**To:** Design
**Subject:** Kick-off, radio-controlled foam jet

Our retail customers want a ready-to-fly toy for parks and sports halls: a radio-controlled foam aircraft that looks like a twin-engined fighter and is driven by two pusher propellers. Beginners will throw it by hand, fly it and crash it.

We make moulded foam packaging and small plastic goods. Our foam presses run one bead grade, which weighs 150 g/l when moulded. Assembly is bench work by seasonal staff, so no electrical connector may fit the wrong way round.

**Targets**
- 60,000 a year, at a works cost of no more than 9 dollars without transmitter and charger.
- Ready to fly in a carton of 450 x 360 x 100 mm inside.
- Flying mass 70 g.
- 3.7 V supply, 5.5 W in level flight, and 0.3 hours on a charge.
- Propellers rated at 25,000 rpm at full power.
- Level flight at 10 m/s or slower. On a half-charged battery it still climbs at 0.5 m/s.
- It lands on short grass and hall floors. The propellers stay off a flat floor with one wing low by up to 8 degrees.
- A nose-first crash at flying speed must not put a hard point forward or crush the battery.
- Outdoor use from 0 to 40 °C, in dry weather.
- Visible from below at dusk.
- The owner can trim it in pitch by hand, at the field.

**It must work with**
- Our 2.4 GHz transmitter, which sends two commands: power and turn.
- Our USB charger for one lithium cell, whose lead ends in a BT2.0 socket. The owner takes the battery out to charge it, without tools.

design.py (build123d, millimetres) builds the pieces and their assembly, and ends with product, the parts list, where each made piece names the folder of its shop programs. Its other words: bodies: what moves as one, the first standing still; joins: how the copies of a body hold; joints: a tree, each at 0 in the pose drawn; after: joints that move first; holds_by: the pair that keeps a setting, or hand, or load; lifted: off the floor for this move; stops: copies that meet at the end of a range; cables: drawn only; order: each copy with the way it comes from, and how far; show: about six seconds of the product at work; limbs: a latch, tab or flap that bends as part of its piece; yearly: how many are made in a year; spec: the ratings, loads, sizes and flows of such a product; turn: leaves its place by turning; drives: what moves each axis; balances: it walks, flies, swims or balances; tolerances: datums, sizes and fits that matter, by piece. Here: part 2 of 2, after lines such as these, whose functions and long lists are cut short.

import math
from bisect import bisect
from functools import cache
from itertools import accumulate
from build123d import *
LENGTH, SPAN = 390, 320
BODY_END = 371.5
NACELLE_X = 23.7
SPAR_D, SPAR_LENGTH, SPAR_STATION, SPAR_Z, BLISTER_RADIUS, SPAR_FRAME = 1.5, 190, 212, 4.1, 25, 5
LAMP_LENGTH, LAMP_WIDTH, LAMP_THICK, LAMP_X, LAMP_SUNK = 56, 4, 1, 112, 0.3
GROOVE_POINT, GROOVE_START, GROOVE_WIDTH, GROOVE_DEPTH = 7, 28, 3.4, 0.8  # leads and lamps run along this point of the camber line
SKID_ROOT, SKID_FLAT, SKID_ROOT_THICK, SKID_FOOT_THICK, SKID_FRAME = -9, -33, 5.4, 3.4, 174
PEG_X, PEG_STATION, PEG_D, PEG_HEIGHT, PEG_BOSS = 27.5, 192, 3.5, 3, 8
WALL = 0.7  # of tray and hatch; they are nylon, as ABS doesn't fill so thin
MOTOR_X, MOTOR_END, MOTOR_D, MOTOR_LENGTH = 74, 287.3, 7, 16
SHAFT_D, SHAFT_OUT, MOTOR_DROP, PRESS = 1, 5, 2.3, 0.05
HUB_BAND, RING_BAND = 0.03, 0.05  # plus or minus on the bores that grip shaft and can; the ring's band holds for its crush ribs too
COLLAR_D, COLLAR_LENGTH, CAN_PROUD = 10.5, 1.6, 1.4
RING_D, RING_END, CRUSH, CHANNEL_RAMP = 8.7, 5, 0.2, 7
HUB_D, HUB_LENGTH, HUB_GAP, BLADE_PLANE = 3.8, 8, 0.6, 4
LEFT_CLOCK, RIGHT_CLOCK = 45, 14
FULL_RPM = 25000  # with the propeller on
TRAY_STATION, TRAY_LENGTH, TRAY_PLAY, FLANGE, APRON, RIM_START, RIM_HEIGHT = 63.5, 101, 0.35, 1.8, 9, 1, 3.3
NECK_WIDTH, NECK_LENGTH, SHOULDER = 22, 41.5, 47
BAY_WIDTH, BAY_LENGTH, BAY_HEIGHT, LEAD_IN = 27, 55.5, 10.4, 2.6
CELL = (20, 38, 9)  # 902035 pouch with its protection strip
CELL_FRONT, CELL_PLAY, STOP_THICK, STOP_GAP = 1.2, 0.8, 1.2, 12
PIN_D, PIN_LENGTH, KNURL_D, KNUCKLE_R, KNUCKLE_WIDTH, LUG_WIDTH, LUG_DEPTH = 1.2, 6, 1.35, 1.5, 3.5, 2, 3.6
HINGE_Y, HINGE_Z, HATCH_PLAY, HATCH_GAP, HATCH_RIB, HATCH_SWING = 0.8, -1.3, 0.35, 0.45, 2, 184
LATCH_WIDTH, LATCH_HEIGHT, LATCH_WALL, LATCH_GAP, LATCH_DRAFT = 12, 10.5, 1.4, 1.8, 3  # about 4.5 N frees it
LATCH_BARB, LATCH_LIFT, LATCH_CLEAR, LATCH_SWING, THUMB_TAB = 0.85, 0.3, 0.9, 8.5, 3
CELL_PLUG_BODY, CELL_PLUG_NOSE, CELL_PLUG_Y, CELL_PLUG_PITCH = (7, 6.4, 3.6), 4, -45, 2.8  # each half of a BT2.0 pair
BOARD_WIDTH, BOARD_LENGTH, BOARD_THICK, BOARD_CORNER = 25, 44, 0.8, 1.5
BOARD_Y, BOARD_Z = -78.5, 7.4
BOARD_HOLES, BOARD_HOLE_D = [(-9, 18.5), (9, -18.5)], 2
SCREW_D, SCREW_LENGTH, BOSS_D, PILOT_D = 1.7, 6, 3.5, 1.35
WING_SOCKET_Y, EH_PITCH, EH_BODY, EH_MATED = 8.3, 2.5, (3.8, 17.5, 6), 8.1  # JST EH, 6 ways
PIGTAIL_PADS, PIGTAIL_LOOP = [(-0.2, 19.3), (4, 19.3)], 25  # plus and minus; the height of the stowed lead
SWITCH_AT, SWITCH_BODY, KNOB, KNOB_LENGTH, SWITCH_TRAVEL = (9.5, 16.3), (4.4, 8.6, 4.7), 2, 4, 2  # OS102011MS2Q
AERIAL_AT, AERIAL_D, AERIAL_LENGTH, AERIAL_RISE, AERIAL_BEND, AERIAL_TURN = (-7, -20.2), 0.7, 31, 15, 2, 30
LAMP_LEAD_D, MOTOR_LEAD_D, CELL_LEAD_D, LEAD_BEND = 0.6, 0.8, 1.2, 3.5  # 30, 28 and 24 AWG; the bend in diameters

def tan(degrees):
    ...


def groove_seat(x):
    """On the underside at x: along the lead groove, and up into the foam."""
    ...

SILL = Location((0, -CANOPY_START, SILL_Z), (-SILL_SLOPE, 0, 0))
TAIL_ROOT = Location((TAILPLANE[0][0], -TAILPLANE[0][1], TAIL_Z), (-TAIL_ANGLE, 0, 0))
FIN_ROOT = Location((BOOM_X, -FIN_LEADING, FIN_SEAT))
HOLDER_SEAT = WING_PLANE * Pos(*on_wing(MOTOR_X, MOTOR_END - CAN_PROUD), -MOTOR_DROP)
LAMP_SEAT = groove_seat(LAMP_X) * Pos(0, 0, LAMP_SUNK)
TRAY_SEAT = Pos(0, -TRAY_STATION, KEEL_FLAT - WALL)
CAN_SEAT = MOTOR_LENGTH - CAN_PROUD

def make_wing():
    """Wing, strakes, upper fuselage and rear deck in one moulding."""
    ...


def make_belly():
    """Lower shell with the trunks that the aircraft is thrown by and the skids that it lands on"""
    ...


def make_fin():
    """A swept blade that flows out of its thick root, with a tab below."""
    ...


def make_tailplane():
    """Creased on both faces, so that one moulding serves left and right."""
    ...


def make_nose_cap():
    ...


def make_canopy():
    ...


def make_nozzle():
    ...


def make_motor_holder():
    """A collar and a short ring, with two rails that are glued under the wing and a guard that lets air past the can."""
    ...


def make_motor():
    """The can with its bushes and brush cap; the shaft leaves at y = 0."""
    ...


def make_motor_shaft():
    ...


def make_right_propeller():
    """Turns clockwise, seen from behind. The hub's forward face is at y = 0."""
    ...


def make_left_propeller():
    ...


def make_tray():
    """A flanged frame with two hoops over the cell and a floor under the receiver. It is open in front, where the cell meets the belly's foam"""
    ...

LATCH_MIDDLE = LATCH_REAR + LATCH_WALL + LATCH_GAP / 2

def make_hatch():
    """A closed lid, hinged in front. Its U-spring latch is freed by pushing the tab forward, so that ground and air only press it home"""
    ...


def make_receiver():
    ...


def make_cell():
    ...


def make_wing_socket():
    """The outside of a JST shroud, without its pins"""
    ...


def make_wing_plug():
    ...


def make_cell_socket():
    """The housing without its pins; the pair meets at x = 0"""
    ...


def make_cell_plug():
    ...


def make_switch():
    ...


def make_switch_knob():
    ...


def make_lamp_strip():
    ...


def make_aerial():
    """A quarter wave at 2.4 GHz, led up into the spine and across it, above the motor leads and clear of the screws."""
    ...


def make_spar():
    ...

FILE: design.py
def make_hinge_pin():
    """The knurled end bites into the tray's lug. It is drawn at the knurl's mean diameter"""
    with BuildPart() as pin:
        with BuildSketch(Plane.XZ):
            r, knurl = PIN_D / 2, KNURL_D / 2
            Polygon((0, 0), (knurl, 0), (knurl, LUG_WIDTH - 0.3), (r, LUG_WIDTH), (r, PIN_LENGTH - 0.3), (r - 0.3, PIN_LENGTH), (0, PIN_LENGTH), align=None)
        revolve()
    return pin.part


def make_board_screw():
    with BuildPart() as screw:
        with BuildSketch(Plane.XZ):
            Polygon((0, -SCREW_LENGTH), (0.15, -SCREW_LENGTH), (SCREW_D / 2, 1.35 - SCREW_LENGTH), (SCREW_D / 2, 0), (1.6, 0), (1.6, 0.8), (1.1, 1.4), (0, 1.4), align=None)
        revolve()
        with Locations((0, 0, 1.4)):
            Box(1.7, 0.4, 1.4, mode=Mode.SUBTRACT)
            Box(0.4, 1.7, 1.4, mode=Mode.SUBTRACT)
    return screw.part


def left(place):
    """The place on the left side that mirrors this one on the right."""
    (x, y, z), (a, b, c) = place.position, place.orientation
    return Location((-x, y, z), (a, -b, -c))


AIRFRAME = Pos(0, LENGTH / 2, -SKID_FLAT)
TRAY = AIRFRAME * TRAY_SEAT
BOARD = TRAY * Pos(0, BOARD_Y, BOARD_Z)
HOLDERS = [AIRFRAME * left(HOLDER_SEAT), AIRFRAME * HOLDER_SEAT]
MOTORS = [place * Pos(0, -CAN_PROUD, 0) for place in HOLDERS]
HUBS = [Pos(place.position) * Pos(0, -HUB_GAP, 0) for place in MOTORS]
LAMPS = [AIRFRAME * left(LAMP_SEAT), AIRFRAME * LAMP_SEAT]
WING_SOCKET = BOARD * Pos(0, WING_SOCKET_Y, BOARD_THICK) * Rot(0, 0, 90)
CELL_SOCKET = TRAY * Pos(0, CELL_PLUG_Y, WALL + CELL_PLUG_BODY[2] / 2)
SWITCH = BOARD * Pos(*SWITCH_AT)
CELL_PLACE = TRAY * Pos(0, -CELL_FRONT, WALL)

if __name__ == "__main__":
    assembly = Compound(children=[
        AIRFRAME * make_wing(),  # Wing-1
        AIRFRAME * make_belly(),  # Belly-1
        AIRFRAME * left(FIN_ROOT) * make_fin(),  # Fin-1
        AIRFRAME * FIN_ROOT * make_fin(),  # Fin-2
        AIRFRAME * left(TAIL_ROOT) * Rot(0, 180, 0) * make_tailplane(),  # Tailplane-1
        AIRFRAME * TAIL_ROOT * make_tailplane(),  # Tailplane-2
        AIRFRAME * make_nose_cap(),  # Nose cap-1
        AIRFRAME * SILL * make_canopy(),  # Canopy-1
        *[AIRFRAME * Pos(side * NACELLE_X, -BODY_END, 0) * make_nozzle() for side in (-1, 1)],  # Nozzle
        *[place * make_motor_holder() for place in HOLDERS],  # Motor holder
        *[place * make_motor() for place in MOTORS],  # Motor
        *[place * make_motor_shaft() for place in MOTORS],  # Motor shaft
        HUBS[0] * Rot(0, LEFT_CLOCK, 0) * make_left_propeller(),  # Left propeller-1
        HUBS[1] * Rot(0, RIGHT_CLOCK, 0) * make_right_propeller(),  # Right propeller-1
        AIRFRAME * Pos(0, -SPAR_STATION, SPAR_Z) * Rot(0, 90, 0) * make_spar(),  # Spar-1
        *[place * make_lamp_strip() for place in LAMPS],  # LED strip
        TRAY * make_tray(),  # Tray-1
        TRAY * make_hatch(),  # Hatch-1
        *[TRAY * Pos(side * (NECK_WIDTH / 2 + LUG_WIDTH), HINGE_Y, HINGE_Z) * Rot(0, -90 * side, 0) * make_hinge_pin() for side in (-1, 1)],  # Hinge pin
        CELL_PLACE * make_cell(),  # Battery-1
        BOARD * make_receiver(),  # Receiver board-1
        BOARD * Pos(*AERIAL_AT, BOARD_THICK) * make_aerial(),  # Aerial-1
        *[BOARD * Pos(x, y, BOARD_THICK) * make_board_screw() for x, y in BOARD_HOLES],  # Board screw
        WING_SOCKET * make_wing_socket(),  # Wing socket-1
        WING_SOCKET * make_wing_plug(),  # Wing plug-1
        CELL_SOCKET * make_cell_socket(),  # Battery socket-1
        CELL_SOCKET * make_cell_plug(),  # Battery plug-1
        SWITCH * make_switch(),  # Power switch-1
        SWITCH * Pos(0, -SWITCH_TRAVEL / 2, 0) * make_switch_knob(),  # Switch knob-1
    ])


def at(place, x=0, y=0, z=0):
    return [round(v, 3) for v in (place * Pos(x, y, z)).position]


def cable(d, colour, corners):
    """A lead along straight runs between the corners, which it rounds."""
    points = [Vector(p) for p in corners]
    ways = [(b - a).normalized() for a, b in zip(points, points[1:])]
    through = [(points[0], ways[0])]
    for corner, before, after in zip(points[1:], ways, ways[1:]):
        reach = max(LEAD_BEND * d * tan(before.get_angle(after) / 2), 0.5)
        through += [(corner - before * reach, before), (corner + after * reach, after)]
    through.append((points[-1], ways[-1]))
    return {"d": d, "finish": f"{colour} plastic", "through": [["airframe", *([round(v, 3) for v in w] for w in pair)] for pair in through]}


def wing_lead(side, lane, way, colour):
    """From that way of the plug (1 to 6, from the left), aft between the two frames, and out along the groove, where glue holds it.

    Lanes 0 and 1 lead to the lamp strip, and lanes 2 and 3 to the motor.
    """
    to_lamp, across = lane < 2, (1.3, 0.6, -0.25, -1.15)[lane]
    d, pair = LAMP_LEAD_D if to_lamp else MOTOR_LEAD_D, 0.5 - lane % 2
    in_groove = lambda x, depth=GROOVE_DEPTH: at(AIRFRAME * groove_seat(x), 0, across, depth - 0.45)
    inside, rise = 12.5 - 0.9 * lane, 3.6 + 0.4 * lane + 0.4 * side
    way_out = [at(AIRFRAME, inside, -TRAY_STATION + BOARD_Y - 12, 3), at(AIRFRAME, inside, -PEG_STATION, 1), at(AIRFRAME, inside, across - 240, 1), in_groove(GROOVE_START - 4)]
    if to_lamp:
        way_out += [in_groove(MOTOR_X), at(LAMPS[1], -LAMP_LENGTH / 2, across, -0.15)]
    else:
        way_out += [in_groove(MOTOR_X - 13), in_groove(MOTOR_X - 8, -0.1), at(HOLDERS[1], 1.2 * pair, CAN_SEAT + 9, 0.8), at(HOLDERS[1], 2 * pair, CAN_SEAT + 3), at(HOLDERS[1], 2 * pair, CAN_SEAT)]
    pin = [at(WING_SOCKET, 0, EH_PITCH * (3.5 - way), EH_MATED + up) for up in (0, rise)]
    return cable(d, colour, pin + [[side * x, y, z] for x, y, z in way_out])


def cell_leads(pole, colour):
    """The cell's lead to its plug, and the receiver's flying lead to the socket; pole 0 is plus and 1 minus.

    Both loop up into the spine. With the hatch open the pair hangs 30 below the belly, where each half is held between two fingers.
    """
    y, z, end = CELL_PLUG_Y + (0.5 - pole) * CELL_PLUG_PITCH, WALL + CELL_PLUG_BODY[2] / 2, CELL_PLUG_BODY[0]
    turn, tab, (pad_x, pad_y) = end + LEAD_BEND * CELL_LEAD_D + 0.1, (1.5 + 2.5 * pole, -CELL_FRONT - CELL[1], CELL[2] - 2), PIGTAIL_PADS[pole]
    over = BAY_HEIGHT + 6
    from_cell = [tab, (tab[0], y, tab[2]), (tab[0], y, over), (-turn, y, over), (-turn, y, z), (-end, y, z)]
    from_board = [(pad_x, BOARD_Y + pad_y, BOARD_Z + BOARD_THICK), (pad_x, BOARD_Y + pad_y, PIGTAIL_LOOP), (turn, y, PIGTAIL_LOOP), (turn, y, z), (end, y, z)]
    return [cable(CELL_LEAD_D, colour, [at(TRAY, *p) for p in corners]) for corners in (from_cell, from_board)]


def made(name, material, finish):
    return {"folder": name, "material": material, "finish": finish}


MOTOR = "coreless brushed DC motor 716, 7 x 16 mm, 3.7 V, 52000 rpm free, 1.3 A on its propeller, 2.5 A at stall, with leads"
SLIDE_SWITCH = "slide switch SPDT OS102011MS2Q, 12 V 0.1 A, with detent"
HINGE = at(TRAY, 0, HINGE_Y, HINGE_Z)
UP, DOWN, AFT = [0, 0, 1], [0, 0, -1], [0, -1, 0]

product = {
    "name": "RC foam jet toy aircraft, fixed wing with twin pusher propellers",
    "yearly": 60000,
    "pieces": {
        "Wing": made("wing", "foam", "white plastic"),  # bead foam, as are belly, fins and tailplanes
        "Belly": made("belly", "foam", "white plastic"),
        "Fin": made("fin", "foam", "white plastic"),
        "Tailplane": made("tailplane", "foam", "white plastic"),
        "Nose cap": made("nose_cap", "rubber", "black plastic"),  # EPDM
        "Canopy": made("canopy", "ABS", "black plastic"),
        "Nozzle": made("nozzle", "ABS", "black plastic"),
        "Motor holder": made("motor_holder", "PA6", "black plastic"),
        "Left propeller": made("left_propeller", "PP", "black plastic"),
        "Right propeller": made("right_propeller", "PP", "black plastic"),
        "Tray": made("tray", "PA6", "white plastic"),
        "Hatch": made("hatch", "PA6", "white plastic"),
        "Receiver board": {"folder": "receiver_board", "material": "FR4", "finish": "green plastic"},
        "Motor": {"bought": MOTOR, "material": "steel", "finish": "nickel", "grams": 2.6},
        "Motor shaft": {"bought": MOTOR, "material": "steel", "finish": "steel", "grams": 0.11},  # the winding that turns with it is counted with the can
        "Battery": {"bought": "lithium polymer pouch cell 902035, 3.7 V 500 mAh 20C, with protection circuit and lead", "finish": "aluminium", "grams": 13},
        "Battery plug": {"bought": "plug BT2.0, keyed, 9 A", "material": "PA6", "finish": "white plastic", "grams": 0.25},
        "Battery socket": {"bought": "socket BT2.0, keyed, 9 A, on a flying lead of 24 AWG x 60", "material": "PA6", "finish": "white plastic", "grams": 0.3},
        "Wing plug": {"bought": "plug JST EHR-6, keyed, 3 A", "material": "PA6", "finish": "white plastic", "grams": 0.35},
        "Wing socket": {"bought": "socket JST B6B-EH-A, top entry, 3 A", "material": "PA6", "finish": "white plastic", "grams": 0.4},
        "Power switch": {"bought": SLIDE_SWITCH, "finish": "steel", "grams": 0.45},
        "Switch knob": {"bought": SLIDE_SWITCH, "finish": "black plastic", "grams": 0.05},
        "LED strip": {"bought": "LED strip 4 x 56, 3.7 V 40 mA, four lamps with resistors, self-adhesive", "finish": "#fff2c0 plastic", "grams": 0.3},
        "Aerial": {"bought": "insulated solid copper wire 30 AWG, 31 long, as a 2.4 GHz antenna", "material": "copper", "finish": "white plastic", "grams": 0.03},
        "Spar": {"bought": "pultruded carbon fibre rod 1.5 x 190", "material": "carbon fibre", "finish": "black plastic", "grams": 0.5},
        "Hinge pin": {"bought": f"knurled hinge pin {PIN_D} x {PIN_LENGTH}, knurl 1.5 over its crests", "material": "stainless steel 304", "finish": "steel"},
        "Board screw": {"bought": f"TAPPING {SCREW_D}x{SCREW_LENGTH}"},
    },
    "tolerances": {
        piece: {"features": [{"at": [0, y, 0], "d": d - PRESS, "size": [-band, band]}]}
        for piece, y, d, band in (
            ("Left propeller", -SHAFT_OUT / 2, SHAFT_D, HUB_BAND),
            ("Right propeller", -SHAFT_OUT / 2, SHAFT_D, HUB_BAND),
            ("Motor holder", RING_END / 2, MOTOR_D, RING_BAND))
    },
    "bodies": {
        "airframe": ["Wing-1"],
        "left rotor": ["Motor shaft-1", "Left propeller-1"],
        "right rotor": ["Motor shaft-2", "Right propeller-1"],
        "hatch": ["Hatch-1"],
        "slider": ["Switch knob-1"],
    },
    "joins": [
        *[[copy, "Wing-1", "glue"] for copy in ("Belly-1", "Fin-1", "Fin-2", "Tailplane-1", "Tailplane-2", "Canopy-1", "Spar-1", "LED strip-1", "LED strip-2", "Motor holder-1", "Motor holder-2")],
        *[[copy, half, "glue"] for copy in ("Nose cap-1", "Nozzle-1", "Nozzle-2") for half in ("Wing-1", "Belly-1")],
        ["Tray-1", "Belly-1", "glue"],
        *[[f"Hinge pin-{k}", "Tray-1", "press"] for k in (1, 2)],
        ["Left propeller-1", "Motor shaft-1", "press"],  # a plain push fit, so that it can be renewed; the thrust presses it on
        ["Right propeller-1", "Motor shaft-2", "press"],
        *[[f"Motor-{k}", f"Motor holder-{k}", "press"] for k in (1, 2)],
        *[[copy, "Receiver board-1", "solder"] for copy in ("Wing socket-1", "Power switch-1", "Aerial-1")],
        ["Wing plug-1", "Wing socket-1", "press"],  # held by contact friction, and pulled by hand
        ["Battery plug-1", "Battery socket-1", "press"],  # held in the same way
    ],
    "joints": [
        {"name": "left propeller", "type": "hinge", "on": "airframe", "moves": "left rotor", "at": at(HUBS[0]), "axis": [0, -1, 0]},
        {"name": "right propeller", "type": "hinge", "on": "airframe", "moves": "right rotor", "at": at(HUBS[1]), "axis": [0, 1, 0]},
        {"name": "hatch", "type": "hinge", "on": "airframe", "moves": "hatch", "at": HINGE, "axis": [1, 0, 0], "range": [0, HATCH_SWING],
         "after": {"latch": LATCH_SWING}, "holds_by": ["Hatch-1", "Tray-1"], "lifted": True},  # the latch holds it shut only; open, it swings freely
        {"name": "switch", "type": "slide", "on": "airframe", "moves": "slider", "at": at(SWITCH, 0, 0, -SWITCH_BODY[2]), "axis": [0, 1, 0], "range": [0, SWITCH_TRAVEL],
         "holds_by": ["Switch knob-1", "Power switch-1"]},
    ],
    "limbs": [{"name": "latch", "of": "Hatch-1", "box": [[-LATCH_WIDTH / 2 - 0.5, -BAY_LENGTH - 2, -THUMB_TAB - 1], [LATCH_WIDTH / 2 + 0.5, LATCH_MIDDLE, LATCH_HEIGHT]],
               "at": at(TRAY, 0, LATCH_MIDDLE, LATCH_HEIGHT - LATCH_WALL / 2), "axis": [1, 0, 0], "range": [0, LATCH_SWING]}],
    "stops": [
        *[{"joint": "hatch", "at": end, "between": ["Hatch-1", "Tray-1"]} for end in (0, HATCH_SWING)],
        *[{"joint": "switch", "at": end, "between": ["Switch knob-1", "Power switch-1"]} for end in (0, SWITCH_TRAVEL)],
    ],
    "drives": [{"joint": f"{side} propeller", "by": [f"Motor-{k}", f"Motor shaft-{k}"], "rated": 0.00073, "peak": 0.0015, "speed": 6 * FULL_RPM, "brake": False}
               for k, side in ((1, "left"), (2, "right"))],
    "balances": True,
    # Rails: cell, 3.7 V, 10 A at most, through its own protection circuit, the BT2.0 pair (9 A) and the flying lead, which is soldered through J1 under a bead of glue.
    #   Switched 3.7 V, 2.7 A at full power and 5.1 A with both motors blocked, through the resettable fuse F1 (holds 4 A, and 3 A when warm; trips by 8 A, so on a chafed lead)
    #   and Q1. The slide switch works Q1 and Q5: off, it cuts motors, lamps and logic.
    #   3.0 V, 40 mA, from U4 through Q5, for controller U1, gyro and accelerometer U2 and radio U3.
    # Left motor, 1.3 A, 2.5 A at stall: Q2, J2 (3 A a way) ways 2 and 3, 28 AWG pair, blue on plus, so that it turns against the right one. Right motor: Q3, ways 5 and 6, red on plus.
    #   U1 reads each motor's current on its own shunt (R12, R13): 26 mV running and 50 mV blocked, 33 steps of its converter apart, zeroed at rest.
    #   A motor that for 0.3 s takes a third more than its throttle setting should (1.7 A at full power) is cut until the throttle is closed.
    # LED strips, 40 mA each: Q4, ways 4 (plus) and 1, white and black 30 AWG pairs. Aerial: a quarter wave on AE1.
    # There are no brakes, encoders or fans. The firmware, which is not part of this design, also stops the motors on loss of signal and at 3.0 V.
    "cables": [
        *[wing_lead(side, *lead) for side in (-1, 1) for lead in ((0, 4, "white"), (1, 1, "black"))],
        wing_lead(-1, 2, 2, "blue"), wing_lead(-1, 3, 3, "red"), wing_lead(1, 2, 6, "blue"), wing_lead(1, 3, 5, "red"),
        *cell_leads(0, "red"), *cell_leads(1, "black"),
    ],
    "order": [
        {"put": ["Wing-1"]},
        {"put": ["Spar-1", "LED strip-1", "LED strip-2"], "from": DOWN, "travel": 15},
        *[step for k in (1, 2) for step in (  # each motor's crimped leads go through its holder's ring ahead of it
            {"group": f"drive {k}", "steps": [{"put": [f"Motor holder-{k}"]}, {"put": [f"Motor-{k}", f"Motor shaft-{k}"], "from": AFT, "travel": 25}]},
            {"put": [f"@drive {k}"], "from": DOWN, "travel": 15})],
        {"put": ["Tailplane-1", "Tailplane-2"], "from": DOWN, "travel": 15},
        {"group": "receiver", "steps": [
            {"put": ["Receiver board-1"]},
            {"put": ["Wing socket-1", "Aerial-1"], "from": UP, "travel": 10},
            {"put": ["Power switch-1", "Switch knob-1"], "from": DOWN, "travel": 10}]},
        {"group": "electronics", "steps": [
            {"put": ["Tray-1"]},
            {"put": ["@receiver"], "from": UP, "travel": 20},
            {"put": ["Board screw-1", "Board screw-2"], "from": UP, "travel": 15}]},
        # The leads are glued into the wing's grooves and their contacts clicked into the one plug. They are free for 110,
        # so the plug is pushed home from above while the belly is held open like a lid, and nothing is threaded through the foam.
        {"group": "lower body", "steps": [
            {"put": ["Belly-1"]},
            {"put": ["@electronics"], "from": DOWN, "travel": 35},
            {"put": ["Wing plug-1"], "from": UP, "travel": 15}]},
        {"put": ["@lower body"], "from": DOWN, "travel": 30},
        {"put": ["Battery-1"], "from": DOWN, "travel": 15},
        {"group": "cell connector", "steps": [{"put": ["Battery socket-1"]}, {"put": ["Battery plug-1"], "from": [-1, 0, 0], "travel": 10}]},
        {"put": ["@cell connector"], "from": DOWN, "travel": 15},
        {"put": ["Hatch-1"], "turn": {"at": at(TRAY, 0, -BAY_LENGTH, WALL), "axis": [-1, 0, 0], "angle": 2}, "path": [[0, 1, 0], [0, 0, -20]]},
        {"put": ["Hinge pin-1"], "from": [-1, 0, 0], "travel": 10},
        {"put": ["Hinge pin-2"], "from": [1, 0, 0], "travel": 10},
        {"put": ["Nose cap-1"], "from": [0, 1, 0], "travel": 25},
        {"put": ["Nozzle-1", "Nozzle-2"], "from": AFT, "travel": 20},
        {"put": ["Canopy-1", "Fin-1", "Fin-2"], "from": UP, "travel": 20},
        {"put": ["Left propeller-1", "Right propeller-1"], "path": [[0, -5.5, 0], [0, 0, 40]]},
    ],
    "show": [
        {"move": {"switch": SWITCH_TRAVEL}, "seconds": 0.5},
        {"light": True, "seconds": 0.5},
        {"move": {"left propeller": 1440, "right propeller": 1440}, "seconds": 2, "steady": True},  # climb
        {"move": {"left propeller": 1800, "right propeller": 2880}, "seconds": 1.5, "steady": True},  # left turn
        {"move": {"left propeller": 3240, "right propeller": 3240}, "seconds": 1.5, "steady": True},  # right turn
    ],
    "spec": {"size": [SPAN, LENGTH, None], "grams": 70, "volts": 3.7, "watts": 5.5, "run_hours": 0.3, "use": "toy, outdoor", "rpm": FULL_RPM},
}
